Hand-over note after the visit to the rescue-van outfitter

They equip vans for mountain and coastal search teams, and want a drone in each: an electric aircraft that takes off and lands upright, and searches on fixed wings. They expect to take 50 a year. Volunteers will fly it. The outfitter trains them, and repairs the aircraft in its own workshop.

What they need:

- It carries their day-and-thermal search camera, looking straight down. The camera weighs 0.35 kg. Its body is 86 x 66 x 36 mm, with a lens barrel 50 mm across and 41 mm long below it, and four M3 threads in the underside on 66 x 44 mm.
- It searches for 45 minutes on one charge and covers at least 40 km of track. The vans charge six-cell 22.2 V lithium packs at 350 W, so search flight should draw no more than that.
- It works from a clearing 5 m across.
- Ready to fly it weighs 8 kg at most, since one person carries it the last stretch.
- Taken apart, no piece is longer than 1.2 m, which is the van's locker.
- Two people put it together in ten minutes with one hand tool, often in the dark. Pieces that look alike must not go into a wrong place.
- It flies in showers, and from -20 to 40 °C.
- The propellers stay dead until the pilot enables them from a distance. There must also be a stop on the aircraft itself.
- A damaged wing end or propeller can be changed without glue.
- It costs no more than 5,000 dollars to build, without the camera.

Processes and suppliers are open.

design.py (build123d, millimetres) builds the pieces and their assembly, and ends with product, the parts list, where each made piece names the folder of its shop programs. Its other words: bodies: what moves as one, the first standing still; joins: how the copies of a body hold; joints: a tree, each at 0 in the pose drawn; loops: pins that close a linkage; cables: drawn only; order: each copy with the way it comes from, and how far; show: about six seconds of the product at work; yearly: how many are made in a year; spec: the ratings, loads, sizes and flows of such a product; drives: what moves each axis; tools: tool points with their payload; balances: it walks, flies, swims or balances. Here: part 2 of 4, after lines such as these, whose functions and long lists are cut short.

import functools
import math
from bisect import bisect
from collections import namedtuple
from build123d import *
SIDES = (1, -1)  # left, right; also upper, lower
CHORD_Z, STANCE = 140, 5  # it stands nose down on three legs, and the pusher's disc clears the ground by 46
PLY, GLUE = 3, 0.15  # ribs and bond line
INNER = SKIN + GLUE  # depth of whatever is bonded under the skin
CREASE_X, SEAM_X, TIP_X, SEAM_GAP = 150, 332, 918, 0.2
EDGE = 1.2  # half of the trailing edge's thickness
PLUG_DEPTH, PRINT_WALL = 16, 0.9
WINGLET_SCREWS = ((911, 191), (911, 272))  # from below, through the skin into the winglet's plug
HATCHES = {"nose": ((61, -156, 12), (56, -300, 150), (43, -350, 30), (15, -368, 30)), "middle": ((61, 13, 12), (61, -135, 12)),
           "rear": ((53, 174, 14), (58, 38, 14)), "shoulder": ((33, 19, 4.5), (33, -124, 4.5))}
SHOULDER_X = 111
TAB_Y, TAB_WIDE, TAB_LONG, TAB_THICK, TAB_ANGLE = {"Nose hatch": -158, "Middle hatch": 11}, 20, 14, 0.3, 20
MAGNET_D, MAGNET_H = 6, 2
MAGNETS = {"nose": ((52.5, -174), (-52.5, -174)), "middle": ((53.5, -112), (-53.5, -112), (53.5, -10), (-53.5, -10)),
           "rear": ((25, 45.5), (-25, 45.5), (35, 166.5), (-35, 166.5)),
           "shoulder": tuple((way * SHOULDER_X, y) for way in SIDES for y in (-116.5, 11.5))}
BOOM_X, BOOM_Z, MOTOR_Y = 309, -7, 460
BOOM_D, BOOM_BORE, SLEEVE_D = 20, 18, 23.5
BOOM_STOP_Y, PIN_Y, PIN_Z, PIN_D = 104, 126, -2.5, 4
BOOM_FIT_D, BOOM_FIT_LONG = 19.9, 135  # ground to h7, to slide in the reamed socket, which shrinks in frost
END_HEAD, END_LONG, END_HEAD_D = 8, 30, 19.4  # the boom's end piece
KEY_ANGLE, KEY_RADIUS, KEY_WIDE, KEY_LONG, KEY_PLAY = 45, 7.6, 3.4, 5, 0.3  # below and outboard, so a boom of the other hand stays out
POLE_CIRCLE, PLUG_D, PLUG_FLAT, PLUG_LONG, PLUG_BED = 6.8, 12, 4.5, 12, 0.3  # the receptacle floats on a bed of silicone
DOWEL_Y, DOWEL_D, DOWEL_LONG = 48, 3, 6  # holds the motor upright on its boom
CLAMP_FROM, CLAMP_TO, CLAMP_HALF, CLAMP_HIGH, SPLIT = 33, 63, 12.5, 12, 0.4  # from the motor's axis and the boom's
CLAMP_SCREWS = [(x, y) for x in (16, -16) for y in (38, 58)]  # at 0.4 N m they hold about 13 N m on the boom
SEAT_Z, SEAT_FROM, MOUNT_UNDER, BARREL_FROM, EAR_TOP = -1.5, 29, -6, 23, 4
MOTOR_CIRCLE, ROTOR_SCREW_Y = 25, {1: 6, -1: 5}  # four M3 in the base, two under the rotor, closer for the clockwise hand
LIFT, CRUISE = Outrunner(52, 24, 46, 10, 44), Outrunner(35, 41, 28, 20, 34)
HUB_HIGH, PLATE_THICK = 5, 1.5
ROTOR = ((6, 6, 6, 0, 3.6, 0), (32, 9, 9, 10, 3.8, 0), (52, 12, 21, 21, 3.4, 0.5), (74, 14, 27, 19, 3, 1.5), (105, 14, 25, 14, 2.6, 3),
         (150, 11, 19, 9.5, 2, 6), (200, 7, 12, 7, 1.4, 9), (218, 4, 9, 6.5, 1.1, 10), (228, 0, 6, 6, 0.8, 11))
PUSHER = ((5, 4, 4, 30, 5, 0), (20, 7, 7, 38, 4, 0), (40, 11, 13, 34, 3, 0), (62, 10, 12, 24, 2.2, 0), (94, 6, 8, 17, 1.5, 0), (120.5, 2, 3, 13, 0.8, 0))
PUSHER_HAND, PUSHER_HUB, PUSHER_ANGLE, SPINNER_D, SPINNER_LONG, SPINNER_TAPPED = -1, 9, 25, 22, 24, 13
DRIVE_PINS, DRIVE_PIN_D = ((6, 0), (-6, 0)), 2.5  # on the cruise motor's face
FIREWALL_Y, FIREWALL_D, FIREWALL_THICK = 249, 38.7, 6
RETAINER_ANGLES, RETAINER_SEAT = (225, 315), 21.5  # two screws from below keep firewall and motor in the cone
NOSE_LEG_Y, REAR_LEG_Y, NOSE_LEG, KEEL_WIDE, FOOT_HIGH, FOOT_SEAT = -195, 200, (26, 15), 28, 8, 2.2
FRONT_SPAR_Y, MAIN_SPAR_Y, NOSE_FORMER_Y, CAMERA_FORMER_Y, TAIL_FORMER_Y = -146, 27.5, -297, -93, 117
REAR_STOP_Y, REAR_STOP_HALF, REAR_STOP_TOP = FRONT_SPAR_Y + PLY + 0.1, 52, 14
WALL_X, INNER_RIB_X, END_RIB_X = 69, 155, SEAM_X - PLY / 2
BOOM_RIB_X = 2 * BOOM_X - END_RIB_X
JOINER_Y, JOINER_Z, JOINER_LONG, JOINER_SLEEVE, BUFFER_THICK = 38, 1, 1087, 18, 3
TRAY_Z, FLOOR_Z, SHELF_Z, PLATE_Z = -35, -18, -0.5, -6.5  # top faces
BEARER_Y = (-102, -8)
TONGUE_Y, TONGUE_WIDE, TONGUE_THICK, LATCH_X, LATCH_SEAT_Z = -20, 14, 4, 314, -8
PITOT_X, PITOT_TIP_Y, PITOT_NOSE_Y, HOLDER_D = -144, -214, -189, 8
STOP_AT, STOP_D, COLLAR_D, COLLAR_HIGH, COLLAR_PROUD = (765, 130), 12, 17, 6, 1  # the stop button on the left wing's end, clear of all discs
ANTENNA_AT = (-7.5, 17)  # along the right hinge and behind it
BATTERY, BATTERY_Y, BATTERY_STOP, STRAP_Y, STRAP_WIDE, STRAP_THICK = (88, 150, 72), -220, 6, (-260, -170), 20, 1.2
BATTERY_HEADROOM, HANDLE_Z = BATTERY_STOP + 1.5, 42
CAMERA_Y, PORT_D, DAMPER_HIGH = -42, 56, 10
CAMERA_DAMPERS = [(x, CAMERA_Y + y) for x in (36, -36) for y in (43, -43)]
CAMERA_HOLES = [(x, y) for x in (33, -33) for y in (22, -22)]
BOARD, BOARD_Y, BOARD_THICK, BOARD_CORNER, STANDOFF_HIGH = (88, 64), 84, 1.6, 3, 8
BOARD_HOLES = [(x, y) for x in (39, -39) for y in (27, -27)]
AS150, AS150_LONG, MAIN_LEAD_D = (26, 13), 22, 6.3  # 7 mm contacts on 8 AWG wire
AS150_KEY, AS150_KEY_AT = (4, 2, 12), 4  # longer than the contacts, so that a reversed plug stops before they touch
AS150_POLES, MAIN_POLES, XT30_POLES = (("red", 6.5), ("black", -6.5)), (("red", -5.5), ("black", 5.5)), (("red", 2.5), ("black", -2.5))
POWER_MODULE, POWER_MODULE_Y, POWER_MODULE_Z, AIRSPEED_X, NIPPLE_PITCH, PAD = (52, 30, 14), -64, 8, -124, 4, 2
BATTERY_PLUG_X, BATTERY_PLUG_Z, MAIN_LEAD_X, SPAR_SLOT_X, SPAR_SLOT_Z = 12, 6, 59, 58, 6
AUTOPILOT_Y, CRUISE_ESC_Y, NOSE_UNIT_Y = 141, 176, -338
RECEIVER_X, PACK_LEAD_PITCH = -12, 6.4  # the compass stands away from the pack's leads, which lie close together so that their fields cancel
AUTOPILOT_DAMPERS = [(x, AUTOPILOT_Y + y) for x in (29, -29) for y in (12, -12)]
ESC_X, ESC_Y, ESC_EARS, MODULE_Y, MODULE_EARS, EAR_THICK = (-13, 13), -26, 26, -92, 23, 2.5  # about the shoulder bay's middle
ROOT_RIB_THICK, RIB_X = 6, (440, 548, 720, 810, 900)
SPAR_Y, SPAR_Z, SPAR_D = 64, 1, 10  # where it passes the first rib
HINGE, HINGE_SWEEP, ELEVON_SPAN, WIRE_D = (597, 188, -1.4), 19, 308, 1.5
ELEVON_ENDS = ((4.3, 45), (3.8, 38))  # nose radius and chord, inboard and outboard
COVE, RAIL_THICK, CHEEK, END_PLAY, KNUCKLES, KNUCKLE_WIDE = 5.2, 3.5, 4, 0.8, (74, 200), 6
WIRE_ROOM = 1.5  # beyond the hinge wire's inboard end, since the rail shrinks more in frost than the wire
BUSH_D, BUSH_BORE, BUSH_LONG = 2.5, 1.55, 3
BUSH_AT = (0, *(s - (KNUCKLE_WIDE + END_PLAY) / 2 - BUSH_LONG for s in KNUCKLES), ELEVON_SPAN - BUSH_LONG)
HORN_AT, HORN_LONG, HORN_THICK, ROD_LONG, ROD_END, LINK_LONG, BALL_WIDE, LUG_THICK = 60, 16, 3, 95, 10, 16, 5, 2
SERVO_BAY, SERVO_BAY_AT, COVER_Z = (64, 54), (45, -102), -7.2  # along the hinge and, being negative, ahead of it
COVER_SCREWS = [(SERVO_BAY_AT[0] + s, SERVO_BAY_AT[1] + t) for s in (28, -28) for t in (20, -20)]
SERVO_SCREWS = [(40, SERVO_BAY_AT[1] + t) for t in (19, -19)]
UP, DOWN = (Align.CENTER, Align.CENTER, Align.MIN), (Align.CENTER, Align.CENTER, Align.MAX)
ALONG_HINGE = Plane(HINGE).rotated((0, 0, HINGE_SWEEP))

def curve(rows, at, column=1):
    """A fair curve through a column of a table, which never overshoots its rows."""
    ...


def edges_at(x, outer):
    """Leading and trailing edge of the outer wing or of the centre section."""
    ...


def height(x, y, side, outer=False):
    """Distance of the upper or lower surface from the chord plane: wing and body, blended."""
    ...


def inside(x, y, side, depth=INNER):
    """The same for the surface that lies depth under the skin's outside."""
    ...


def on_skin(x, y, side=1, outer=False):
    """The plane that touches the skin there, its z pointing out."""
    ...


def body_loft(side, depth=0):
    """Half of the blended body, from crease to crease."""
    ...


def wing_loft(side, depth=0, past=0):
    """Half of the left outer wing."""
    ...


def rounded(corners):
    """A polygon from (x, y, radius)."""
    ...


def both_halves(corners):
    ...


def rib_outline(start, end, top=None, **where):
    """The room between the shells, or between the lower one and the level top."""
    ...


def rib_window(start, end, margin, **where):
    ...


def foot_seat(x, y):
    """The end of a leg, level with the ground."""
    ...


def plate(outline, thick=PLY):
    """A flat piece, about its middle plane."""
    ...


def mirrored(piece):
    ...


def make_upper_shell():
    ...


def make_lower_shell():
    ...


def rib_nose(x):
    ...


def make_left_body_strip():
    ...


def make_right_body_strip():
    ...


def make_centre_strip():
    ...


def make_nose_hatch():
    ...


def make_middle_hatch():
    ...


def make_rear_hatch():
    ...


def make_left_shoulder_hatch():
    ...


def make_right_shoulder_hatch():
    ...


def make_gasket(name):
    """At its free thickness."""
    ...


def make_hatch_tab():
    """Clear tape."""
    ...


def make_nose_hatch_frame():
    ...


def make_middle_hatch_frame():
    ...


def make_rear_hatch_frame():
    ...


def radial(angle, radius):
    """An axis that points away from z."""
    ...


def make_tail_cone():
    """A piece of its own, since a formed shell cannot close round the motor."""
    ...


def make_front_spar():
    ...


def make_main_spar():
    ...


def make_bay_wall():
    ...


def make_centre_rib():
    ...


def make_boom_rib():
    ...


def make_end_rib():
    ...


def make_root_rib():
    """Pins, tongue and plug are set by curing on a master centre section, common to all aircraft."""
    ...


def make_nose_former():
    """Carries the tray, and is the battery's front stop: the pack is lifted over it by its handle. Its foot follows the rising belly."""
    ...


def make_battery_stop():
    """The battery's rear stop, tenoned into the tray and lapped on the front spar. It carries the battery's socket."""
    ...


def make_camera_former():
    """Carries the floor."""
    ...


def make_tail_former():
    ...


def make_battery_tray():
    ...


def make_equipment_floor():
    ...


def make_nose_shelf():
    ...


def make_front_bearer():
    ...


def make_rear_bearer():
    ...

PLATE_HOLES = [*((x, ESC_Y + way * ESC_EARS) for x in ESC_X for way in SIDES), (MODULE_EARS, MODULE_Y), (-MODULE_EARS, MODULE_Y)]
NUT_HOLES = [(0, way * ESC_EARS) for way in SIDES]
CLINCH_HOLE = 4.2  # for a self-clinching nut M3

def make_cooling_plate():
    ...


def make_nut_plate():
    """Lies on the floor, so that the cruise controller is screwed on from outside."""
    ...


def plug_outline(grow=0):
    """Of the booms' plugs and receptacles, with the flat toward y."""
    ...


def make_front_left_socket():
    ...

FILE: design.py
def boom_end(hand):
    """Bonded in the boom with a pin through both cross holes. It holds the plug by its flat, keeps the wires from the lock pin, and has the keyway of its hand."""
    with BuildPart() as piece:
        with Locations(Plane.XZ):
            Cylinder(END_HEAD_D / 2, END_HEAD, align=UP)
            Cylinder(BOOM_BORE / 2 - 0.1, END_LONG, align=UP)
        chamfer([piece.edges().sort_by(Axis.Y)[k] for k in (0, -1)], 0.6)
        with BuildSketch(Plane.XZ):
            add(plug_outline(0.1))
        extrude(amount=PLUG_LONG, mode=Mode.SUBTRACT)
        with BuildSketch(Plane.XZ.shift_origin((0, 0, -1.6))):
            RectangleRounded(9.6, 6.2, 1.4)
        extrude(amount=END_LONG, mode=Mode.SUBTRACT)
        with Locations(Plane.YZ.shift_origin((0, BOOM_STOP_Y - PIN_Y, PIN_Z - BOOM_Z))):
            Cylinder(PIN_D / 2 + 0.1, 30, mode=Mode.SUBTRACT)
        with Locations(Rot(0, 90 - hand * (90 - KEY_ANGLE), 0) * Pos(KEY_RADIUS - KEY_PLAY, 0, 0)):
            Box(4, KEY_LONG + 1, KEY_WIDE + 2 * KEY_PLAY, align=(Align.MIN, Align.MAX, Align.CENTER), mode=Mode.SUBTRACT)
    return piece.part


def make_anticlockwise_boom_end():
    return boom_end(1)


def make_clockwise_boom_end():
    return boom_end(-1)


def make_nose_leg():
    """On a keel under the battery's tray, from nose former to front spar."""
    start, end, top = NOSE_FORMER_Y + PLY / 2 + 0.1, FRONT_SPAR_Y - PLY / 2 - 0.1, TRAY_Z - PLY - 0.1
    belly = Plane((0, NOSE_LEG_Y, -height(0, NOSE_LEG_Y, -1) - 2))
    with BuildPart() as leg:
        with Locations((0, (start + end) / 2, top)):
            Box(KEEL_WIDE, end - start, 20, align=DOWN)
        add(body_loft(-1, INNER), mode=Mode.INTERSECT)
        for near, far in ((NOSE_LEG_Y - 15, start + 3), (NOSE_LEG_Y + 15, end - 3)):
            with Locations((0, (near + far) / 2, top)):
                Box(KEEL_WIDE - 6, abs(far - near), 40, mode=Mode.SUBTRACT)
        with Locations(*[(0, y, top) for y in STRAP_Y]):
            Box(KEEL_WIDE + 2, STRAP_WIDE + 2, 2 * (STRAP_THICK + 0.6), mode=Mode.SUBTRACT)
        for level, size in ((belly, NOSE_LEG), (foot_seat(0, NOSE_LEG_Y), (15.5, 14))):
            with BuildSketch(level):
                SlotOverall(*size, rotation=90)
        loft()
        with BuildSketch(belly):
            SlotOverall(*NOSE_LEG, rotation=90)
        extrude(amount=6)
        with Locations(foot_seat(0, NOSE_LEG_Y)):
            Cylinder(1.15, 10, align=UP, mode=Mode.SUBTRACT)
    return leg.part


def make_latch_block():
    """The wing's tongue is screwed down on it."""
    with BuildPart() as block:
        with BuildSketch(Plane.YZ):
            add(rib_outline(TONGUE_Y - 11, TONGUE_Y + 11, top=-TONGUE_THICK / 2, x=LATCH_X))
        extrude(amount=END_RIB_X - PLY / 2 - 0.1 - LATCH_X, both=True)
        chamfer(block.edges().filter_by(Axis.Y).group_by(Axis.Z)[-1], 0.8)
        with Locations((0, TONGUE_Y, LATCH_SEAT_Z)):
            Cylinder(2.25, 20, mode=Mode.SUBTRACT)
            Cylinder(4.3, 20, align=DOWN, mode=Mode.SUBTRACT)
    return block.part


PORT_Z, PORT_SEAT, TAPE_THICK = -57, 1.5, 0.8


def make_port_ring():
    with BuildPart() as ring:
        with Locations((0, CAMERA_Y, PORT_Z)):
            Cylinder(PORT_D / 2 + 5, 7.5, align=UP)
        add(body_loft(-1, INNER), mode=Mode.INTERSECT)
        with Locations((0, CAMERA_Y, PORT_Z)):
            Cylinder(PORT_D / 2 - GLUE, 7.5, align=UP)
            Cylinder(21, 20, mode=Mode.SUBTRACT)
            with Locations((0, 0, PORT_SEAT)):
                Cylinder(25.4, 20, align=UP, mode=Mode.SUBTRACT)
    return ring.part


HOLDER_LONG, HOLDER_NOSE, HOLDER_TIP, HOLDER_BORE, PITOT_D = FRONT_SPAR_Y - PLY / 2 - PITOT_NOSE_Y, 8, 5.8, 4.1, 4
HOLDER_SPIGOT, HOLDER_SPIGOT_D = 5, 6


def make_pitot_holder():
    with BuildPart() as holder:
        with BuildSketch(Plane.XZ):
            Polygon((0, -HOLDER_SPIGOT), (HOLDER_SPIGOT_D / 2, -HOLDER_SPIGOT), (HOLDER_SPIGOT_D / 2, 0), (HOLDER_D / 2, 0), (HOLDER_D / 2, HOLDER_LONG - HOLDER_NOSE),
                    (HOLDER_TIP / 2, HOLDER_LONG), (0, HOLDER_LONG), align=None)
        revolve(axis=Axis.Z)
        chamfer(holder.edges().sort_by(Axis.Z)[0], 0.3)
        Cylinder(HOLDER_BORE / 2, 3 * HOLDER_LONG, mode=Mode.SUBTRACT)
    return holder.part


# ---------------------------------------------------------------- outer wing, inside


def spar_y(x):
    return SPAR_Y + (x - RIB_X[0]) * math.tan(math.radians(HINGE_SWEEP))


def wing_rib(number):
    x, slant = RIB_X[number - 1], math.radians(HINGE_SWEEP)
    lead, trail = edges_at(x + PLY / 2, True)
    rail = HINGE[1] + (x - PLY / 2 - HINGE[0]) * math.tan(slant) - (COVE + RAIL_THICK + GLUE) / math.cos(slant)
    with BuildSketch() as outline:
        add(rib_outline(rib_nose(x), rail if x > HINGE[0] else lead + 0.88 * (trail - lead), x=x))
        with Locations((spar_y(x), SPAR_Z)):
            SlotOverall((SPAR_D + 0.15) / math.cos(slant) + PLY * math.tan(slant), SPAR_D + 0.15, mode=Mode.SUBTRACT)
        if x < HINGE[0]:
            with Locations((JOINER_Y, JOINER_Z)):
                Circle(JOINER_SLEEVE / 2 + 0.05, mode=Mode.SUBTRACT)
        add(rib_window(lead + 22, JOINER_Y - 15 if x < HINGE[0] else spar_y(x) - 13, 4, x=x), mode=Mode.SUBTRACT)
        with Locations((spar_y(x) + 24, -0.5)):
            if x < HINGE[0]:
                SlotOverall(24, 8, mode=Mode.SUBTRACT)
    return plate(outline.sketch)


def make_wing_rib_a():
    return wing_rib(1)


def make_wing_rib_b():
    return wing_rib(2)


def make_wing_rib_c():
    return wing_rib(3)


def make_wing_rib_d():
    return wing_rib(4)


def make_tip_rib():
    return wing_rib(5)


def make_sleeve_plug():
    with BuildSketch() as outline:
        Circle(7.92)
        Circle(2, mode=Mode.SUBTRACT)
    return plate(outline.sketch)


TONGUE_SHOULDER = SEAM_X + ROOT_RIB_THICK - LATCH_X


def tongue_blank():
    half = TONGUE_WIDE / 2
    corners = [(-8, half - 3, 2), (-2, half, 4), (TONGUE_SHOULDER, half, 0), (TONGUE_SHOULDER, half + 6, 1), (TONGUE_SHOULDER + 5, half + 6, 1)]
    return rounded([*corners, *((x, -y, radius) for x, y, radius in corners[::-1])])


def make_wing_tongue():
    with BuildPart() as tongue:
        extrude(tongue_blank(), amount=TONGUE_THICK)
        Cylinder(2, 20, mode=Mode.SUBTRACT)
    return tongue.part


PIN_LONG, PIN_SHANK, PIN_TIP, PIN_HEAD_D, PIN_HEAD = 46, 3.95, 2.5, 6.5, 2


def make_lock_pin():
    """Stands out of the wing's root, and passes through socket and boom."""
    with BuildPart() as pin:
        with BuildSketch(Plane.XZ):
            Polygon((0, -PIN_HEAD), (PIN_HEAD_D / 2, -PIN_HEAD), (PIN_HEAD_D / 2, 0), (PIN_SHANK / 2, 0), (PIN_SHANK / 2, PIN_LONG - PIN_TIP),
                    (PIN_TIP / 2, PIN_LONG), (0, PIN_LONG), align=None)
        revolve(axis=Axis.Z)
    return pin.part


def elevon_section(s, wall=0.0):
    """Across the hinge, s along it."""
    (r0, c0), (r1, c1) = ELEVON_ENDS
    radius, chord = r0 + (r1 - r0) * s / ELEVON_SPAN - wall, c0 + (c1 - c0) * s / ELEVON_SPAN - 7 * wall
    middle, edge = -HINGE[2] * (1 - wall / 6), EDGE - 0.4 * wall
    with BuildSketch(Plane.YZ.offset(s)) as outline:
        with BuildLine():
            ThreePointArc((0, radius), (-radius, 0), (0, -radius))
            Polyline((0, -radius), (chord, middle - edge), (chord, middle + edge), (0, radius))
        make_face()
    return outline.sketch


@functools.cache
def make_left_elevon():
    bays = ((4, HORN_AT - 5), (KNUCKLES[0] + 6, KNUCKLES[1] - 7.5), (KNUCKLES[1] + 6, ELEVON_SPAN - 4))
    with BuildPart() as elevon:
        loft([elevon_section(s) for s in (0, ELEVON_SPAN)])
        for bay in bays:
            loft([elevon_section(s, PRINT_WALL) for s in bay], mode=Mode.SUBTRACT)
            with Locations(*[Plane.XZ.shift_origin((s, 0, 0)) for s in (bay[0] + 8, bay[1] - 8)]):
                Cylinder(2.05, 10, align=UP, mode=Mode.SUBTRACT)  # lets the powder out
        with Locations(*[(s, -2.5, 0) for s in KNUCKLES]):
            Box(KNUCKLE_WIDE + END_PLAY, 11.6, 20, mode=Mode.SUBTRACT)
        with Locations((HORN_AT, 13, 1.5)):
            Box(HORN_THICK + 0.2, 14.2, 10, align=DOWN, mode=Mode.SUBTRACT)
        with Locations(Plane.YZ):
            Cylinder(WIRE_D / 2 + 0.25, 3 * ELEVON_SPAN, mode=Mode.SUBTRACT)
        with Locations(*[Plane.YZ.offset(s) for s in BUSH_AT]):
            Cylinder(BUSH_D / 2 + 0.05, BUSH_LONG, align=UP, mode=Mode.SUBTRACT)
    return elevon.part


def make_right_elevon():
    return mirrored(make_left_elevon())


def rail_levels(s, t):
    """Underside and top of the room between the skins, from the hinge's axis."""
    spot = ALONG_HINGE.from_local_coords((s, t, 0))
    return [side * inside(spot.X, spot.Y, side) - HINGE[2] for side in (-1, 1)]


@functools.cache
def make_left_hinge_rail():
    """Closes the wing round the elevon, and carries the hinge wire, which is bonded in the outboard cheek only and slides in the other holes."""
    front = -COVE - RAIL_THICK
    ends = (-END_PLAY - CHEEK, ELEVON_SPAN + END_PLAY)
    with BuildPart() as rail:
        for s in (ends[0] + (ends[1] + CHEEK - ends[0]) * k / 4 for k in range(5)):
            with BuildSketch(Plane.YZ.offset(s)):
                Polygon(*[(t, rail_levels(s, t)[k]) for t, k in ((front, 0), (-COVE, 0), (-COVE, 1), (front, 1))], align=None)
        loft(ruled=True)
        for s, thick in ((ends[0] - WIRE_ROOM, CHEEK + WIRE_ROOM), (ends[1], CHEEK)):
            with BuildSketch(Plane.YZ.offset(s)):
                stations = (-COVE - 1, 4, 14, 24)
                Polygon(*[(t, rail_levels(s + thick / 2, t)[k] + (0.05 - 0.1 * k)) for k in (0, 1) for t in stations[::1 - 2 * k]], align=None)
            extrude(amount=thick)
        for s in KNUCKLES:
            with BuildSketch(Plane.YZ.offset(s)):
                Circle(2.7)
                Rectangle(COVE + 1, 4.6, align=(Align.MAX, Align.CENTER))
            extrude(amount=KNUCKLE_WIDE / 2, both=True)
        with Locations(Plane.YZ.offset(ends[0] - WIRE_ROOM + 1)):
            Cylinder(WIRE_D / 2 + 0.05, 2 * ELEVON_SPAN, align=UP, mode=Mode.SUBTRACT)
    return rail.part


def make_right_hinge_rail():
    return mirrored(make_left_hinge_rail())


def horn_blank():
    with BuildSketch() as outline:
        add(rounded([(6, 1.4, 0), (20, 1.4, 0), (20, -3, 1), (2, -HORN_LONG - 2.6, 0), (-2.6, 2 - HORN_LONG, 0), (6, -6.5, 2)]))
        with Locations((0, -HORN_LONG)):
            Circle(3.4)
    return outline.sketch


def make_elevon_horn():
    with BuildPart() as horn:
        extrude(horn_blank(), amount=HORN_THICK / 2, both=True)
        with Locations((0, -HORN_LONG)):
            Cylinder(1, 10, mode=Mode.SUBTRACT)
    return horn.part


@functools.cache
def make_left_servo_frame():
    top, (wide, long) = COVER_Z + 2.8, SERVO_BAY
    with BuildPart() as frame:
        with Locations((*SERVO_BAY_AT, top)):
            Box(wide + 8, long + 8, 10, align=DOWN)
        add(ALONG_HINGE.to_local_coords(wing_loft(-1, INNER)), mode=Mode.INTERSECT)
        with BuildSketch(Plane((*SERVO_BAY_AT, COVER_Z))) as seat:
            RectangleRounded(wide - 0.4, long - 0.4, 4)
        extrude(amount=top - COVER_Z)
        extrude(seat.sketch, amount=-5, mode=Mode.SUBTRACT)
        with Locations((*SERVO_BAY_AT, 0)):
            Box(wide - 15, long - 5, 30, mode=Mode.SUBTRACT)
        with Locations(*[(*spot, COVER_Z) for spot in COVER_SCREWS]):
            Cylinder(2.8, 6, align=UP)
            Cylinder(0.85, 20, mode=Mode.SUBTRACT)
    return frame.part


def make_right_servo_frame():
    return mirrored(make_left_servo_frame())


@functools.cache
def make_left_servo_cover():
    with BuildPart() as cover:
        with BuildSketch(Plane((*SERVO_BAY_AT, COVER_Z))):
            RectangleRounded(SERVO_BAY[0] - 1, SERVO_BAY[1] - 1, 4)
        extrude(amount=-PLATE_THICK)
        with Locations(*[(*spot, COVER_Z) for spot in SERVO_SCREWS]):
            Cylinder(2.8, -LUG_THICK / 2 - COVER_Z, align=UP)
            Cylinder(0.85, 20, align=UP, mode=Mode.SUBTRACT)
        with Locations(*COVER_SCREWS):
            Cylinder(1.25, 30, mode=Mode.SUBTRACT)
        with BuildSketch(Plane((HORN_AT, -ROD_LONG, 0))):
            SlotOverall(22, HORN_THICK + 2, rotation=90)
        extrude(amount=-20, mode=Mode.SUBTRACT)
    return cover.part


def make_right_servo_cover():
    return mirrored(make_left_servo_cover())


# ---------------------------------------------------------------- motor mounts and cruise drive

MOTOR_HOLES = [(x * MOTOR_CIRCLE / 8 ** 0.5, y * MOTOR_CIRCLE / 8 ** 0.5) for x in SIDES for y in SIDES]
CORNER, BARREL_ROUND, CAP_ROUND = 2.1, 6, 8


def clamp_side():
    """The left flank of the clamp, with its two lugs."""
    x, near, far = CLAMP_SCREWS[0][0], CLAMP_SCREWS[0][1], CLAMP_SCREWS[1][1]
    return [(x + 4, CLAMP_TO, 3), (x + 4, far - 4, 3), (CLAMP_HALF, far - 4, CORNER), (CLAMP_HALF, near + 4, CORNER), (x + 4, near + 4, 3), (x + 4, CLAMP_FROM, 3)]


def mount_plan():
    return rounded(both_halves([*clamp_side(), (14, CLAMP_FROM, CORNER), (14, 26, 3), (25, 12, 4), (25, -8, 4), (18, -23, 1.5), (11, -23, CORNER), (10, -30, 3)]))


def mount_windows():
    with BuildSketch() as plan:
        for way in SIDES:
            add(rounded([(way * x, y, CORNER) for x, y in ((14, 19), (21.5, 10), (21.5, -7.5), (16, -19.5), (5, -19.5), (5, -14.5), (14, -13))]))
        with Locations((0, -25)):
            SlotOverall(14, 4.4)
        Circle(5.5)
        with Locations((0, 16.5)):
            SlotOverall(11, 7, rotation=90)  # the motor's leads
    return plan.sketch


def make_motor_mount():
    with BuildPart() as mount:
        with Locations((0, (BARREL_FROM + CLAMP_TO) / 2, -SPLIT)):
            Box(2 * CLAMP_HALF, CLAMP_TO - BARREL_FROM, CLAMP_HIGH - SPLIT, align=DOWN)
        fillet(mount.edges().filter_by(Axis.Y).group_by(Axis.Z)[0], BARREL_ROUND)
        extrude(Pos(0, 0, MOUNT_UNDER) * mount_plan(), amount=-SPLIT - MOUNT_UNDER)
        with Locations((0, SEAT_FROM - 40, SEAT_Z)):
            Box(80, 80, 5, align=UP, mode=Mode.SUBTRACT)  # the motor's seat
        extrude(mount_windows(), amount=20, both=True, mode=Mode.SUBTRACT)
        with Locations(Plane.XZ.offset(-CLAMP_FROM)):
            Cylinder(BOOM_D / 2, 50, align=DOWN, mode=Mode.SUBTRACT)
            Sphere(BOOM_D / 2, mode=Mode.SUBTRACT)  # the boom stops where the groove rises
        with Locations(*MOTOR_HOLES):
            Cylinder(1.7, 30, mode=Mode.SUBTRACT)
        with Locations(*CLAMP_SCREWS):
            Cylinder(1.5, 30, mode=Mode.SUBTRACT)
        with Locations((0, DOWEL_Y)):
            Cylinder(DOWEL_D / 2, 30, mode=Mode.SUBTRACT)
    return mount.part


def cap_plan():
    return rounded(both_halves(clamp_side()))


def cap_window():
    return rounded(both_halves([(4.5, CLAMP_TO - 9, CORNER), (4.5, CLAMP_FROM + 9, CORNER)]))


def make_clamp_cap():
    with BuildPart() as cap:
        with Locations((0, (CLAMP_FROM + CLAMP_TO) / 2, SPLIT)):
            Box(2 * CLAMP_HALF, CLAMP_TO - CLAMP_FROM, CLAMP_HIGH - SPLIT, align=UP)
        fillet(cap.edges().filter_by(Axis.Y).group_by(Axis.Z)[-1], CAP_ROUND)
        extrude(Pos(0, 0, SPLIT) * cap_plan(), amount=EAR_TOP - SPLIT)
        with Locations(Plane.XZ):
            Cylinder(BOOM_D / 2, 200, mode=Mode.SUBTRACT)
        extrude(cap_window(), amount=20, mode=Mode.SUBTRACT)
        with Locations(*CLAMP_SCREWS):
            Cylinder(1.7, 30, mode=Mode.SUBTRACT)
    return cap.part


def make_rotor_plate():
    with BuildSketch() as outline:
        SlotOverall(23, 13, rotation=90)
        Circle(2.1, mode=Mode.SUBTRACT)
        near, far = sorted(ROTOR_SCREW_Y.values())
        with Locations(*[(0, way * (near + far) / 2) for way in SIDES]):
            SlotOverall(far - near + 3.2, 3.2, rotation=90, mode=Mode.SUBTRACT)  # takes the screws of either hand
    return plate(outline.sketch, PLATE_THICK)


AIR_HOLES, AIR_HOLE_D = [(x * MOTOR_CIRCLE / 2, y * MOTOR_CIRCLE / 2) for x, y in ((-1, 0), (0, 1), (1, 0), (0, -1))], 8  # the first takes the leads


def firewall_blank():
    with BuildSketch() as outline:
        Circle(FIREWALL_D / 2)
        Circle(4.5, mode=Mode.SUBTRACT)
    return outline.sketch


def make_firewall():
    """Comes out of the cone with the motor on it."""
    with BuildPart() as firewall:
        extrude(firewall_blank(), amount=FIREWALL_THICK / 2, both=True)
        with Locations(*MOTOR_HOLES):
            Cylinder(1.7, 2 * FIREWALL_THICK, mode=Mode.SUBTRACT)
        with Locations(*AIR_HOLES):
            Cylinder(AIR_HOLE_D / 2, 2 * FIREWALL_THICK, mode=Mode.SUBTRACT)
        with Locations(*[radial(angle, MOTOR_CIRCLE / 2) for angle in RETAINER_ANGLES]):
            Cylinder(1.5, 10, align=UP, mode=Mode.SUBTRACT)
    return firewall.part


SPINNER_RIM, SPINNER_TIP, TOMMY_Z, TOMMY_D, TOMMY_DEEP = 5, 3, 2.5, 2.5, 4


def make_spinner():
    """The pusher's nut, tapped M6; the motor's drive pins carry the torque."""
    with BuildPart() as spinner:
        with BuildSketch(Plane.XZ):
            Polygon((0, 0), (SPINNER_D / 2, 0), (SPINNER_D / 2, SPINNER_RIM), (SPINNER_TIP / 2, SPINNER_LONG), (0, SPINNER_LONG), align=None)
        revolve(axis=Axis.Z)
        Cylinder(3, SPINNER_TAPPED - 3, align=UP, mode=Mode.SUBTRACT)
        Cylinder(2.5, SPINNER_TAPPED, align=UP, mode=Mode.SUBTRACT)
        with Locations((0, 0, SPINNER_TAPPED)):
            Cone(2.5, 0, 2.5 / math.tan(math.radians(70)), align=UP, mode=Mode.SUBTRACT)
        with Locations(*[Plane((way * SPINNER_D / 2, 0, TOMMY_Z), z_dir=(way, 0, 0)) for way in SIDES]):
            Cylinder(TOMMY_D / 2, 2 * TOMMY_DEEP, mode=Mode.SUBTRACT)  # for the pin spanner
    return spinner.part


def make_power_board():
    with BuildPart() as board:
        with BuildSketch():
            RectangleRounded(*BOARD, BOARD_CORNER)
            with Locations(*BOARD_HOLES):
                Circle(1.6, mode=Mode.SUBTRACT)
        extrude(amount=BOARD_THICK)
    return board.part


# ---------------------------------------------------------------- bought drives and propellers

BASE_THICK, SHAFT_D, BEARING_D, BEARING_WIDE, TUBE_D, STUD_LONG = 4, 5, 11, 5, 14, 18  # bearings 685
KEEPER_D, KEEPER_HIGH, KEEPER_PLAY = 6.8, 1.5, 0.1  # a screw in the shaft's end takes the thrust to the lower bearing, and is drawn as one with the bell


def motor_base(m):
    with BuildPart() as base:
        with BuildSketch():
            Circle(m.base / 2)
            with PolarLocations(m.base / 2, 4, 45):
                Circle(m.base / 2 - 9.5 if m is CRUISE else 8, mode=Mode.SUBTRACT)  # open between the four arms
            with PolarLocations(MOTOR_CIRCLE / 2, 4):
                Circle(1.5, mode=Mode.SUBTRACT)
        extrude(amount=BASE_THICK)
        Cylinder(TUBE_D / 2, m.high - 5, align=UP)
        Cylinder(4.5, m.high, align=UP, mode=Mode.SUBTRACT)
        with Locations(*[(0, 0, z) for z in bearing_levels(m)]):
            Cylinder(BEARING_D / 2, BEARING_WIDE, align=UP, mode=Mode.SUBTRACT)
    return base.part


def bearing_levels(m):
    return 0, m.high - 5 - BEARING_WIDE


def stack_middle(m):
    return (BASE_THICK + m.high - 4) / 2

def motor_stator(m):
    with BuildPart() as stator:
        with Locations((0, 0, stack_middle(m))):
            Cylinder(m.stator / 2, m.stack)  # tips of the teeth
            Cylinder(m.stator / 2 - 1.5, m.stack + 4)  # the coils stand out above and below
            Cylinder(TUBE_D / 2, m.high, mode=Mode.SUBTRACT)
            with PolarLocations(m.stator / 2, 12):
                Box(m.stator * 0.36, 1.4, m.high, mode=Mode.SUBTRACT)
    return stator.part


def motor_magnets(m):
    with BuildPart() as magnets:
        with Locations((0, 0, stack_middle(m))):
            Cylinder(m.d / 2 - 1, m.stack)
            Cylinder(m.stator / 2 + 0.3, m.stack, mode=Mode.SUBTRACT)
            with PolarLocations(m.stator / 2, 14):
                Box(2.8, 1.5, m.stack, mode=Mode.SUBTRACT)
    return magnets.part


def motor_bell(m, hand=1):
    r, rim, top, foot = m.d / 2, BASE_THICK + 0.5, m.high - 2, -KEEPER_PLAY - KEEPER_HIGH
    with BuildPart() as bell:
        with BuildSketch(Plane.XZ):
            Polygon((0, foot), (KEEPER_D / 2, foot), (KEEPER_D / 2, -KEEPER_PLAY), (SHAFT_D / 2, -KEEPER_PLAY),
                    (SHAFT_D / 2, m.high - 4.8), (3.4, m.high - 4.8), (3.4, m.high - 4.5), (r - 3.5, m.high - 4.5), (r - 1, top - 4.5),
                    (r - 1, rim), (r, rim), (r, top - 4), (r - 0.5, top - 4), (r - 0.5, top - 3), (r - 3.5, top), (9, top), (9, m.high), (0, m.high), align=None)
        revolve(axis=Axis.Z)
        with Locations((0, 0, m.high)):
            if m is LIFT:
                Cylinder(2, HUB_HIGH + 1, align=UP)
                with Locations((0, ROTOR_SCREW_Y[hand]), (0, -ROTOR_SCREW_Y[hand])):
                    Cylinder(1.5, 4, align=DOWN, mode=Mode.SUBTRACT)
            else:
                Cylinder(3, STUD_LONG, align=UP)
                with Locations(*DRIVE_PINS):
                    Cylinder(DRIVE_PIN_D / 2, 4, align=UP)
                with PolarLocations(11.5, 6):
                    Cylinder(2.2, 6, align=DOWN, mode=Mode.SUBTRACT)  # the cooling air leaves here
    return bell.part


def make_lift_motor_base():
    return motor_base(LIFT)


def make_lift_motor_stator():
    return motor_stator(LIFT)


def make_lift_motor_magnets():
    return motor_magnets(LIFT)


def make_anticlockwise_motor_bell():
    return motor_bell(LIFT, 1)


def make_clockwise_motor_bell():
    return motor_bell(LIFT, -1)


def make_cruise_motor_base():
    return motor_base(CRUISE)


def make_cruise_motor_stator():
    return motor_stator(CRUISE)


def make_cruise_motor_magnets():
    return motor_magnets(CRUISE)


def make_cruise_motor_bell():
    return motor_bell(CRUISE)


def tube(d, bore, long):
    with BuildPart() as length:
        Cylinder(d / 2, long, align=UP)
        if bore:
            Cylinder(bore / 2, long, align=UP, mode=Mode.SUBTRACT)
    return length.part


def make_motor_bearing():
    return tube(BEARING_D, SHAFT_D + 0.04, BEARING_WIDE)


def blade(rows, hand, level):
    """Along y, lifting toward z when it turns about z with that hand."""
    wires = []
    for k in range(17):
        r = rows[0][0] + (rows[-1][0] - rows[0][0]) * k / 16
        ahead, behind, angle, thick, rise = (curve(rows, r, column) for column in range(1, 6))
        forward = Vector(-hand * math.cos(math.radians(angle)), 0, math.sin(math.radians(angle)))
        up = Vector(hand * forward.Z, 0, -hand * forward.X)
        camber = 0.04 * (ahead + behind) * min(k / 3, 1) ** 2
        faces = [[Vector(0, r, level + rise) + forward * (ahead - (ahead + behind) * u) + up * (4 * u * (1 - u) * camber + side * share * thick / 2)
                  for u, share in ((0, 0), (0.07, 0.62), (0.3, 1), (0.65, 0.8), (1, 0))] for side in SIDES]
        wires.append(Wire([Edge.make_spline(points, parameters=[0, 0.13, 0.35, 0.67, 1]) for points in faces]))
    return Solid.make_loft(wires)


def lift_rotor(hand):
    one = blade(ROTOR, hand, HUB_HIGH / 2)
    with BuildPart() as rotor:
        with BuildSketch():
            SlotOverall(30, 19, rotation=90)
        extrude(amount=HUB_HIGH)
        with PolarLocations(0, 2):
            add(one)
        Cylinder(2.02, 20, mode=Mode.SUBTRACT)
        with Locations((0, ROTOR_SCREW_Y[hand]), (0, -ROTOR_SCREW_Y[hand])):
            Cylinder(1.6, 20, mode=Mode.SUBTRACT)
    return rotor.part


def make_anticlockwise_rotor():
    return lift_rotor(1)


def make_clockwise_rotor():
    return lift_rotor(-1)


def make_pusher():
    one = blade(PUSHER, PUSHER_HAND, PUSHER_HUB / 2)
    with BuildPart() as pusher:
        Cylinder(9, PUSHER_HUB, align=UP)
        with PolarLocations(0, 2):
            add(one)
        Cylinder(3.02, 30, mode=Mode.SUBTRACT)
        with Locations(*DRIVE_PINS):
            Cylinder(DRIVE_PIN_D / 2 + 0.05, 30, mode=Mode.SUBTRACT)
    return pusher.part


SERVO_FACE = 4  # from the case to the middle of its arm


def make_servo_case():
    """The output's axis is z, with the arm at z = 0; x points aft."""
    middle = SERVO_BAY_AT[1] + ROD_LONG
    with BuildPart() as case:
        with Locations((middle, 0, -SERVO_FACE)):
            Box(30, 10, 32, align=DOWN)
        fillet(case.edges().filter_by(Axis.Z), 1)
        with Locations(Plane.XZ.shift_origin((middle, 0, SERVO_SCREWS[0][0] - HORN_AT))):
            Box(46, 8, LUG_THICK)
            with GridLocations(38, 0, 2, 1):
                Cylinder(1.2, 5, mode=Mode.SUBTRACT)
        with Locations((0, 0, -SERVO_FACE)):
            Cylinder(2.53, 6, align=DOWN, mode=Mode.SUBTRACT)
    return case.part


def make_servo_arm():
    with BuildPart() as arm:
        with BuildSketch():
            Circle(4)
            with Locations((HORN_LONG / 2, 0)):
                SlotCenterToCenter(HORN_LONG, 6)
            with Locations((HORN_LONG, 0)):
                Circle(1, mode=Mode.SUBTRACT)
        extrude(amount=HORN_THICK / 2, both=True)
        Cylinder(2.5, SERVO_FACE + 5.9, align=DOWN)
    return arm.part


def make_ball_link():
    with BuildPart() as link:
        Cylinder(3.7, 2.8)
        with Locations(Plane.YZ.offset(3.2)):
            Cone(1.3, 2.1, 3, align=UP)
        with Locations(Plane.YZ.offset(6.2)):
            Cylinder(2.1, LINK_LONG - 6.2, align=UP)
        with Locations(Plane.YZ.offset(8)):
            Cylinder(1, 10, align=UP, mode=Mode.SUBTRACT)
        Sphere(2.63, mode=Mode.SUBTRACT)
    return link.part


def make_link_ball():
    with BuildPart() as ball:
        Sphere(2.6)
        Cylinder(1.7, BALL_WIDE)
        Cylinder(1.02, 10, mode=Mode.SUBTRACT)
    return ball.part


def make_rod_nut():
    with BuildPart() as nut:
        with BuildSketch():
            RegularPolygon(2, 6, major_radius=False)
            Circle(1, mode=Mode.SUBTRACT)
        extrude(amount=1.6)
    return nut.part


def make_pushrod():
    with BuildPart() as rod:
        Cylinder(1, ROD_LONG - 2 * ROD_END, align=DOWN)
    return rod.part


def make_hinge_bush():
    return tube(BUSH_D, BUSH_BORE, BUSH_LONG)


def make_hinge_wire():
    return tube(WIRE_D, 0, ELEVON_SPAN + 2 * END_PLAY + 6.5)


# ---------------------------------------------------------------- bought tubes and plugs


def make_boom():
    """Both holes are drilled in one jig."""
    long = MOTOR_Y - BOOM_STOP_Y - END_HEAD - CLAMP_FROM
    with BuildPart() as boom:
        with Locations(Plane.XZ.offset(-CLAMP_FROM)):
            Cylinder(BOOM_FIT_D / 2, long, align=DOWN)
            Cylinder(BOOM_D / 2, long - BOOM_FIT_LONG, align=DOWN)
            Cylinder(BOOM_BORE / 2, MOTOR_Y, align=DOWN, mode=Mode.SUBTRACT)
        with Locations(Plane.YZ.shift_origin((0, MOTOR_Y - PIN_Y, PIN_Z - BOOM_Z))):
            Cylinder(PIN_D / 2 + 0.025, 30, mode=Mode.SUBTRACT)
        with Locations((0, DOWEL_Y)):
            Cylinder(DOWEL_D / 2 + 0.025, BOOM_D, align=DOWN, mode=Mode.SUBTRACT)
    return boom.part


def make_mount_dowel():
    return tube(DOWEL_D, 0, DOWEL_LONG)


def make_joiner():
    return tube(15.9, 14, JOINER_LONG)


def make_joiner_buffer():
    """Foam 4 thick, drawn squeezed: it takes up the scatter in the lengths of joiner and sleeves."""
    return tube(15.5, 0, BUFFER_THICK)


def make_centre_sleeve():
    return tube(JOINER_SLEEVE, 16, 2 * SEAM_X)


def make_wing_sleeve():
    return tube(JOINER_SLEEVE, 16, RIB_X[1] + PLY / 2 - SEAM_X)


def make_wing_spar():
    return tube(SPAR_D, SPAR_D - 2, (RIB_X[-1] - RIB_X[0] + 10) / math.cos(math.radians(HINGE_SWEEP)))


def make_boom_plug():
    with BuildPart() as plug:
        extrude(plug_outline(), amount=PLUG_LONG, dir=(0, 0, 1))
        with PolarLocations(POLE_CIRCLE / 2, 3, -90):
            Cylinder(1.75, 8, align=DOWN)
    return plug.part


def make_boom_receptacle():
    with BuildPart() as receptacle:
        extrude(plug_outline(), amount=PLUG_LONG, dir=(0, 0, -1))
        with PolarLocations(POLE_CIRCLE / 2, 3, -90):
            Cylinder(1.78, 9, align=DOWN, mode=Mode.SUBTRACT)
    return receptacle.part


def make_wing_plug():
    with BuildPart() as plug:
        Cylinder(5, 13, align=UP)
        with Locations((0, 0, ROOT_RIB_THICK)):
            Cylinder(6.5, 1.5, align=UP)
        Cylinder(3, 6, align=DOWN)
    return plug.part


def make_wing_receptacle():
    with BuildPart() as receptacle:
        Cylinder(5, 13, align=DOWN)
        with Locations((0, 0, -PLY)):
            Cylinder(6.5, 1.5, align=DOWN)
        Cylinder(3.1, 7, align=DOWN, mode=Mode.SUBTRACT)
    return receptacle.part


def make_battery_socket():
    with BuildPart() as socket:
        with BuildSketch():
            SlotOverall(*AS150)
        extrude(amount=-AS150_LONG)
        with Locations(*[(pole, 0) for _, pole in AS150_POLES]):
            Cylinder(3.5, 12, align=DOWN, mode=Mode.SUBTRACT)
        with Locations((0, AS150_KEY_AT)):
            Box(AS150_KEY[0] + 0.3, AS150_KEY[1] + 0.3, AS150_KEY[2] + 0.5, align=DOWN, mode=Mode.SUBTRACT)
    return socket.part


def make_battery_plug():
    with BuildPart() as plug:
        with BuildSketch():
            SlotOverall(*AS150)
        extrude(amount=AS150_LONG)
        fillet(plug.edges().group_by(Axis.Z)[-1], 0.8)
        with Locations(*[(pole, 0) for _, pole in AS150_POLES]):
            Cylinder(3.52, 11, align=DOWN)
        with Locations((0, AS150_KEY_AT)):
            Box(*AS150_KEY, align=DOWN)
    return plug.part


STOP_THREAD, STOP_LONG, STOP_NUT = 11, 18, 2


def make_stop_button():
    """Under a rubber boot, drawn as one piece."""
    with BuildPart() as button:
        Cylinder(7.5, 4, align=UP)
        fillet(button.edges().group_by(Axis.Z)[-1], 3)
        Cylinder(STOP_D / 2, STOP_THREAD, align=DOWN)
        Cylinder(5, STOP_LONG, align=DOWN)
    return button.part


def make_button_nut():
    with BuildPart() as nut:
        with BuildSketch():
            RegularPolygon(7.5, 6, major_radius=False)
            Circle(STOP_D / 2, mode=Mode.SUBTRACT)
        extrude(amount=-STOP_NUT)
    return nut.part


# ---------------------------------------------------------------- bought equipment


def case(long, wide, high, radius=2):
    with BuildPart() as box:
        with BuildSketch():
            RectangleRounded(long, wide, radius)
        extrude(amount=high)
        chamfer(box.edges().group_by(Axis.Z)[-1], 0.8)
    return box.part


def eared_case(long, wide, high, ears, thick=EAR_THICK, fins=0):
    with BuildPart() as unit:
        add(case(long, wide, high))
        with BuildSketch():
            for y in {y for _, y in ears}:
                with Locations((0, y)):
                    SlotCenterToCenter(2 * ears[0][0], 8)
            with Locations(*ears):
                Circle(1.6, mode=Mode.SUBTRACT)
        extrude(amount=thick)
        if fins:
            with Locations((0, 0, high)), GridLocations(0, 3.2, 1, fins):
                Box(long + 2, 1.6, 5, mode=Mode.SUBTRACT)
    return unit.part


def make_speed_controller():
    return eared_case(44, 24, 11, [(ESC_EARS, 0), (-ESC_EARS, 0)], fins=6)


def make_cruise_controller():
    with BuildPart() as controller:
        add(make_speed_controller())
        with GridLocations(12, 17, 2, 2):
            Box(10, 5, 8, mode=Mode.SUBTRACT)  # keyed sockets in its back
    return controller.part


def make_image_computer():
    return eared_case(38, 36, 16, [(MODULE_EARS, 0), (-MODULE_EARS, 0)], fins=9)


def make_data_radio():
    return eared_case(38, 32, 12, [(MODULE_EARS, 0), (-MODULE_EARS, 0)])


def make_autopilot():
    with BuildPart() as autopilot:
        add(eared_case(50, 40, 17, [(x, y - AUTOPILOT_Y) for x, y in AUTOPILOT_DAMPERS], PLY))
        with Locations((0, 0, 17)), GridLocations(11, 26, 4, 2):
            Box(8.5, 4, 8, mode=Mode.SUBTRACT)  # keyed sockets
    return autopilot.part


def make_battery():
    with BuildPart() as battery:
        Box(*BATTERY, align=UP)
        fillet(battery.edges().filter_by(Axis.Y), 6)
        with BuildSketch(Plane((-17, -BATTERY[1] / 2, HANDLE_Z))):  # handle of webbing
            RectangleRounded(38, 40, 12)
            RectangleRounded(35, 37, 10.5, mode=Mode.SUBTRACT)
        extrude(amount=STRAP_WIDE)
    return battery.part


def make_battery_strap():
    """318 go round pack and tray, and the other 100 lap over the top and down one side."""
    with BuildPart() as strap:
        with BuildSketch(Plane.XZ):
            for layers, mode in ((2, Mode.ADD), (1, Mode.ADD), (0, Mode.SUBTRACT)):
                grow = layers * STRAP_THICK
                half, top, under = BATTERY[0] / 2 + grow, BATTERY[2] + grow, -PLY - grow
                if layers == 2:
                    add(rounded([(-half, top - 28, 0), (-half, top, 6 + grow), (32, top, 0), (32, top - 28, 0)]))
                else:
                    add(rounded(both_halves([(half, top, 6 + grow), (half, 2 - grow / 2, 2), (38.3 + grow / 2, under, 0.5)])), mode=mode)
        extrude(amount=STRAP_WIDE / 2, both=True)
    return strap.part


def make_camera():
    with BuildPart() as camera:
        add(case(86, 66, 36, 6))
        Cylinder(25, 41, align=DOWN)
        with Locations((0, 0, -41)):
            Cone(21, 14, 3, align=UP, mode=Mode.SUBTRACT)
        with Locations(*CAMERA_HOLES):
            Cylinder(1.5, 5, align=UP, mode=Mode.SUBTRACT)
    return camera.part


def make_camera_window():
    return tube(50, 0, 2)


def make_window_tape():
    return tube(50, 42, TAPE_THICK)


def make_mounting_pad():
    """Hook and loop, drawn mated as one piece."""
    with BuildPart() as pad:
        Box(20, 14, PAD, align=UP)
    return pad.part


def make_clinch_nut():
    with BuildPart() as nut:
        Cylinder(3.15, 1.5, align=UP)
        Cylinder(CLINCH_HOLE / 2, 0.9, align=DOWN)
        Cylinder(1.5, 5, mode=Mode.SUBTRACT)
    return nut.part


def make_lead_grommet():
    with BuildPart() as grommet:
        Cylinder(4, FIREWALL_THICK, align=DOWN)
        Cylinder(4.4, 1, align=UP)
        Cylinder(3.15, 3 * FIREWALL_THICK, mode=Mode.SUBTRACT)
    return grommet.part


def make_satellite_receiver():
    with BuildPart() as receiver:
        Cylinder(17, 12, align=UP)
        fillet(receiver.edges().group_by(Axis.Z)[-1], 4)
    return receiver.part


def make_rangefinder():
    with BuildPart() as finder:
        add(case(34, 18, 13, 5))
        with Locations((8, 0, 13), (-8, 0, 13)):
            Cylinder(5, 3, mode=Mode.SUBTRACT)
    return finder.part


def make_power_module():
    with BuildPart() as module:
        add(case(*POWER_MODULE))
        with Locations((0, 0, POWER_MODULE[2])), GridLocations(0, 3.2, 1, 8):
            Box(POWER_MODULE[0] + 2, 1.6, 5, mode=Mode.SUBTRACT)
    return module.part


NIPPLE_D, NIPPLE_LONG, PITOT_HUB = 1.6, 5, 7  # for hose of 1.5 bore
PITOT_LONG, AIRSPEED_HIGH = FRONT_SPAR_Y - PLY / 2 + HOLDER_SPIGOT - PITOT_TIP_Y, 9


def make_airspeed_sensor():
    with BuildPart() as sensor:
        add(case(22, 16, AIRSPEED_HIGH))
        with Locations((0, 0, AIRSPEED_HIGH)), GridLocations(NIPPLE_PITCH, 0, 2, 1):
            Cylinder(NIPPLE_D / 2, NIPPLE_LONG, align=UP)
            Cylinder(0.45, 2 * NIPPLE_LONG, mode=Mode.SUBTRACT)
    return sensor.part


def make_pitot_tube():
    """Total pressure from the tip to the middle nipple; static pressure from four side holes, through the jacket, to the other."""
    hub = -PITOT_LONG - PITOT_HUB
    with BuildPart() as pitot:
        Cylinder(PITOT_D / 2, PITOT_LONG, align=DOWN)
        fillet(pitot.edges().group_by(Axis.Z)[-1], 1.2)
        with BuildSketch(Plane((-NIPPLE_PITCH / 2, 0, hub))):
            SlotCenterToCenter(NIPPLE_PITCH, 6)
        extrude(amount=PITOT_HUB)
        with Locations((0, 0, hub), (-NIPPLE_PITCH, 0, hub)):
            Cylinder(NIPPLE_D / 2, NIPPLE_LONG, align=DOWN)
        with BuildSketch(Plane.XY.offset(-12)):
            Circle(1.5)
            Circle(0.9, mode=Mode.SUBTRACT)
        extrude(amount=hub + 14, mode=Mode.SUBTRACT)
        with Locations(*[Pos(0, 0, -14) * radial(angle, 1.2) for angle in range(0, 360, 90)]):
            Cylinder(0.4, 2, align=UP, mode=Mode.SUBTRACT)
        with Locations(Pos(0, 0, hub + 3) * radial(180, 1.2)):
            Cylinder(0.6, NIPPLE_PITCH - 0.5, align=UP, mode=Mode.SUBTRACT)
        with Locations((0, 0, 1), (-NIPPLE_PITCH, 0, hub + 3)):
            Cylinder(0.45, 200, align=DOWN, mode=Mode.SUBTRACT)
    return pitot.part


def make_antenna():
    with BuildPart() as antenna:
        with BuildSketch():
            SlotOverall(30, 3.6, rotation=90)
        extrude(amount=2)
        fillet(antenna.edges().group_by(Axis.Z)[-1], 1)
    return antenna.part


def ball_damper(wall):
    """A hollow ball of silicone between two tapped ends."""
    with BuildPart() as damper:
        with BuildSketch(Plane.XZ):
            with BuildLine():
                outside = ThreePointArc((4, 2), (6, DAMPER_HIGH / 2), (4, DAMPER_HIGH - 2))
                hollow = ThreePointArc((4, DAMPER_HIGH - 3), (6 - wall, DAMPER_HIGH / 2), (4, 3))
                Polyline(outside @ 1, (4, DAMPER_HIGH), (1.5, DAMPER_HIGH), (1.5, DAMPER_HIGH - 3), hollow @ 0)
                Polyline(hollow @ 1, (1.5, 3), (1.5, 0), (4, 0), outside @ 0)
            make_face()
        revolve(axis=Axis.Z)
    return damper.part


def make_camera_damper():
    """Four carry the camera at 29 Hz, under half the rotors' speed."""
    return ball_damper(1.4)


def make_autopilot_damper():
    """Four carry the autopilot at 33 Hz."""
    return ball_damper(0.5)


def make_standoff():
    with BuildPart() as standoff:
        with BuildSketch():
            RegularPolygon(2.75, 6, major_radius=False, rotation=30)
            Circle(1.5, mode=Mode.SUBTRACT)
        extrude(amount=STANDOFF_HIGH)
    return standoff.part


def make_rubber_foot():
    with BuildPart() as foot:
        Cone(6.25, 7.5, FOOT_HIGH, align=DOWN)
        fillet(foot.edges().group_by(Axis.Z)[0], 0.9)
        Cylinder(1.65, 30, mode=Mode.SUBTRACT)
        with Locations((0, 0, -FOOT_SEAT)):
            Cylinder(3.4, FOOT_HIGH, align=DOWN, mode=Mode.SUBTRACT)
        with Locations((0, 0, -FOOT_SEAT)):
            Cylinder(4.2, 1, align=UP, mode=Mode.SUBTRACT)
    return foot.part


def make_foot_washer():
    return tube(8.4, 3.3, 1)


def make_magnet():
    return tube(MAGNET_D, 0, MAGNET_H)


def screw(d, long, head_d, head_high, crown, key):
    with BuildPart() as piece:
        Cylinder(head_d / 2, head_high, align=UP)
        if crown:
            chamfer(piece.edges().group_by(Axis.Z)[-1], crown)
        Cylinder(d / 2, long, align=DOWN)
        with BuildSketch(Plane.XY.offset(head_high)):
            RegularPolygon(key / 2, 6, major_radius=False)
        extrude(amount=-0.6 * head_high, mode=Mode.SUBTRACT)
    return piece.part


def make_button_screw(d, long):
    return screw(d, long, 1.9 * d, 0.55 * d, 0.4 * d, 0.65 * d)


def make_cap_screw(d, long):
    return screw(d, long, {2: 3.8, 3: 5.5}[d], d, 0.2, 0.8 * d)


def make_tapping_screw(d, long):
    return screw(d, long, 1.9 * d, 0.83 * d, 0.3 * d, 0.7 * d)


# ---------------------------------------------------------------- where the pieces stand

TILT, OVER = Rot(STANCE, 0, 0), Rot(180, 0, 0)
AIRFRAME = Pos(0, 0, CHORD_Z) * TILT
BOOMS = {"front left": (1, -1), "front right": (-1, -1), "rear right": (-1, 1), "rear left": (1, 1)}
WINGS = {"left": 1, "right": -1}
BAY_Z, ROTOR_Z = FLOOR_Z + DAMPER_HIGH, SEAT_Z + LIFT.high
BOARD_Z, CRUISE_Y = FLOOR_Z + STANDOFF_HIGH, FIREWALL_Y + FIREWALL_THICK
LEAD_HOLE = AIR_HOLES[0]  # in the firewall
FEET = ((0, NOSE_LEG_Y), (BOOM_X, REAR_LEG_Y), (-BOOM_X, REAR_LEG_Y))
STOP_SEAT = on_skin(*STOP_AT, outer=True).offset(COLLAR_PROUD)
LINK_AT = HORN_AT + (HORN_THICK + BALL_WIDE) / 2
MAGNET_SPOTS = [(name, spot) for name in HATCHES for spot in MAGNETS[name]]
DAMPER_SPOTS = [*CAMERA_DAMPERS, *AUTOPILOT_DAMPERS]
STANDOFF_SPOTS = [(x, BOARD_Y + y) for x, y in BOARD_HOLES]


def at(x=0, y=0, z=0):
    return AIRFRAME * Pos(x, y, z)


def chordwise(x, y=0, z=0, way=1):
    """A rib's plane, or an axis along the span."""
    return AIRFRAME * Location(Plane((x, y, z), x_dir=(0, 1, 0), z_dir=(way, 0, 0)))


def spanwise(y, x=0, z=0, way=1):
    """A former's plane, or an axis that points forward."""
    return AIRFRAME * Location(Plane((x, y, z), x_dir=(way, 0, 0), z_dir=(0, -way, 0)))


def on_booms(x=0, y=0, z=0):
    return [at(way * BOOM_X, end * MOTOR_Y, BOOM_Z) * Rot(0, 0, 90 + 90 * end) * Pos(x, y, z) for way, end in BOOMS.values()]


def on_shaft(y):
    return spanwise(y, way=-1) * Rot(0, 0, 90 + PUSHER_ANGLE)


def hinge(way):
    return at(way * HINGE[0], *HINGE[1:]) * Rot(0, 0, way * HINGE_SWEEP)


def on_hinge(way, s, t=0, z=0):
    """An axis beside the elevon's, pointing outboard."""
    return hinge(way) * Location(Plane((way * s, t, z), x_dir=(0, 1, 0), z_dir=(way, 0, 0)))


def wing_spar_place(way):
    start = RIB_X[0] - 5
    return at(way * start, spar_y(start), SPAR_Z) * Rot(0, 0, way * HINGE_SWEEP) * Rot(0, way * 90, 0)


def winglet_seats(way):
    """Where the winglet's screws bear on the lower skin of the left or right wing."""
    seats = [on_skin(*spot, -1, True) for spot in WINGLET_SCREWS]
    return [Plane((way * s.origin.X, s.origin.Y, s.origin.Z), z_dir=(way * s.z_dir.X, s.z_dir.Y, s.z_dir.Z)) for s in seats]


def antenna_place():
    spot = ALONG_HINGE.from_local_coords((*ANTENNA_AT, 0))
    left = on_skin(spot.X, spot.Y, outer=True).offset(GLUE)
    origin, x_dir, z_dir = ((-v.X, v.Y, v.Z) for v in (left.origin, -left.x_dir, left.z_dir))
    return AIRFRAME * Location(Plane(origin, x_dir, z_dir)) * Rot(0, 0, -HINGE_SWEEP)


BATTERY_PLUG_Y = REAR_STOP_Y + PLY / 2 + PAD + AS150[1] / 2
BATTERY_PLUG = chordwise(BATTERY_PLUG_X, BATTERY_PLUG_Y, BATTERY_PLUG_Z, -1) * Rot(0, 0, 90)
# Units that peel off their pads: what each sits on, and where
PADS = {"Airspeed sensor": ("Front spar-1", spanwise(FRONT_SPAR_Y + PLY / 2, AIRSPEED_X, way=-1)),
        "Power module": ("Bay wall-1", chordwise(WALL_X - PLY / 2, POWER_MODULE_Y, POWER_MODULE_Z, -1)),
        "Battery socket": ("Battery stop-1", spanwise(REAR_STOP_Y + PLY / 2, BATTERY_PLUG_X + AS150_LONG / 2, BATTERY_PLUG_Z, -1)),
        "Satellite receiver": ("Nose shelf-1", at(RECEIVER_X, NOSE_UNIT_Y, SHELF_Z)),
        "Rangefinder": ("Nose shelf-1", at(0, NOSE_UNIT_Y, SHELF_Z - PLY) * OVER)}


def on_pad(unit):
    return PADS[unit][1] * Pos(0, 0, PAD)


if __name__ == "__main__":
    centre_rib, end_rib, root_rib, cooling_plate = make_centre_rib(), make_end_rib(), make_root_rib(), make_cooling_plate()
    bay_wall, boom_rib, centre_strip, latch_block = make_bay_wall(), make_boom_rib(), make_centre_strip(), make_latch_block()
    front_bearer, rear_bearer, tongue, lock_pin = make_front_bearer(), make_rear_bearer(), make_wing_tongue(), make_lock_pin()
    rib_a, rib_b, rib_c, rib_d, tip_rib = make_wing_rib_a(), make_wing_rib_b(), make_wing_rib_c(), make_wing_rib_d(), make_tip_rib()
    mount, cap, boom, rotor_plate, horn = make_motor_mount(), make_clamp_cap(), make_boom(), make_rotor_plate(), make_elevon_horn()
    base, stator, magnets = make_lift_motor_base(), make_lift_motor_stator(), make_lift_motor_magnets()
    anticlockwise, clockwise, bearing, controller = make_anticlockwise_rotor(), make_clockwise_rotor(), make_motor_bearing(), make_speed_controller()
    m3x6, m3x8, m3x10 = (make_button_screw(3, long) for long in (6, 8, 10))
    magnet, small_tapping = make_magnet(), make_tapping_screw(2.2, 6.5)
    feet = [AIRFRAME * Location(foot_seat(*spot)) for spot in FEET]
    boom_stops = on_booms(y=MOTOR_Y - BOOM_STOP_Y)
    assembly = Compound(children=[
        AIRFRAME * make_lower_shell(),  # Lower shell-1
        AIRFRAME * make_upper_shell(),  # Upper shell-1
        AIRFRAME * make_tail_cone(),  # Tail cone-1
        AIRFRAME * make_nose_hatch(),  # Nose hatch-1
        AIRFRAME * make_middle_hatch(),  # Middle hatch-1
        AIRFRAME * make_rear_hatch(),  # Rear hatch-1
        AIRFRAME * make_left_shoulder_hatch(),  # Left shoulder hatch-1
        AIRFRAME * make_right_shoulder_hatch(),  # Right shoulder hatch-1
        AIRFRAME * make_nose_hatch_frame(),  # Nose hatch frame-1
        AIRFRAME * make_middle_hatch_frame(),  # Middle hatch frame-1
        AIRFRAME * make_rear_hatch_frame(),  # Rear hatch frame-1
        AIRFRAME * make_gasket("nose"),  # Nose gasket-1
        AIRFRAME * make_gasket("middle"),  # Middle gasket-1
        AIRFRAME * make_gasket("rear"),  # Rear gasket-1
        AIRFRAME * make_gasket("shoulder"),  # Left shoulder gasket-1
        AIRFRAME * mirrored(make_gasket("shoulder")),  # Right shoulder gasket-1
        *[AIRFRAME * Location(on_skin(0, y - TAB_LONG / 2)) * Pos(0, TAB_LONG / 2, 0.05) * make_hatch_tab() for y in TAB_Y.values()],  # Hatch tab
        AIRFRAME * make_left_body_strip(),  # Left body strip-1
        AIRFRAME * make_right_body_strip(),  # Right body strip-1
        *[at(x) * centre_strip for x in (0, -INNER_RIB_X - BOOM_RIB_X)],  # Centre strip
        *[AIRFRAME * Location(on_skin(*spot).offset(-INNER - MAGNET_H)) * magnet for _, spot in MAGNET_SPOTS],  # Hatch magnet
        *[AIRFRAME * Location(on_skin(*spot).offset(-INNER - 2 * MAGNET_H)) * magnet for _, spot in MAGNET_SPOTS],  # Frame magnet
        spanwise(MAIN_SPAR_Y) * make_main_spar(),  # Main spar-1
        spanwise(FRONT_SPAR_Y) * make_front_spar(),  # Front spar-1
        AIRFRAME * make_nose_former(),  # Nose former-1
        spanwise(CAMERA_FORMER_Y) * make_camera_former(),  # Camera former-1
        spanwise(TAIL_FORMER_Y) * make_tail_former(),  # Tail former-1
        *[chordwise(way * WALL_X) * bay_wall for way in SIDES],  # Bay wall
        *[chordwise(way * INNER_RIB_X) * centre_rib for way in SIDES],  # Centre rib
        *[chordwise(way * BOOM_RIB_X) * boom_rib for way in SIDES],  # Boom rib
        *[chordwise(way * END_RIB_X) * end_rib for way in SIDES],  # End rib
        at(z=TRAY_Z - PLY / 2) * make_battery_tray(),  # Battery tray-1
        spanwise(REAR_STOP_Y) * make_battery_stop(),  # Battery stop-1
        at(z=FLOOR_Z - PLY / 2) * make_equipment_floor(),  # Equipment floor-1
        at(z=SHELF_Z - PLY / 2) * make_nose_shelf(),  # Nose shelf-1
        *[spanwise(BEARER_Y[0], way=way) * front_bearer for way in SIDES],  # Front bearer
        *[spanwise(BEARER_Y[1], way=way) * rear_bearer for way in SIDES],  # Rear bearer
        *[at(way * SHOULDER_X, 0, PLATE_Z - PLATE_THICK) * cooling_plate for way in SIDES],  # Cooling plate
        *[at(way * SHOULDER_X + x, y, PLATE_Z - PLATE_THICK) * OVER * make_clinch_nut() for way in SIDES for x, y in PLATE_HOLES],  # Clinch nut
        at(0, CRUISE_ESC_Y, FLOOR_Z) * make_nut_plate(),  # Nut plate-1
        *[at(x, CRUISE_ESC_Y + y, FLOOR_Z + PLATE_THICK) * make_clinch_nut() for x, y in NUT_HOLES],  # Controller nut
        chordwise(-SEAM_X, JOINER_Y, JOINER_Z) * make_centre_sleeve(),  # Centre sleeve-1
        chordwise(-JOINER_LONG / 2, JOINER_Y, JOINER_Z) * make_joiner(),  # Wing joiner-1
        at(BOOM_X) * make_front_left_socket(),  # Front left socket-1
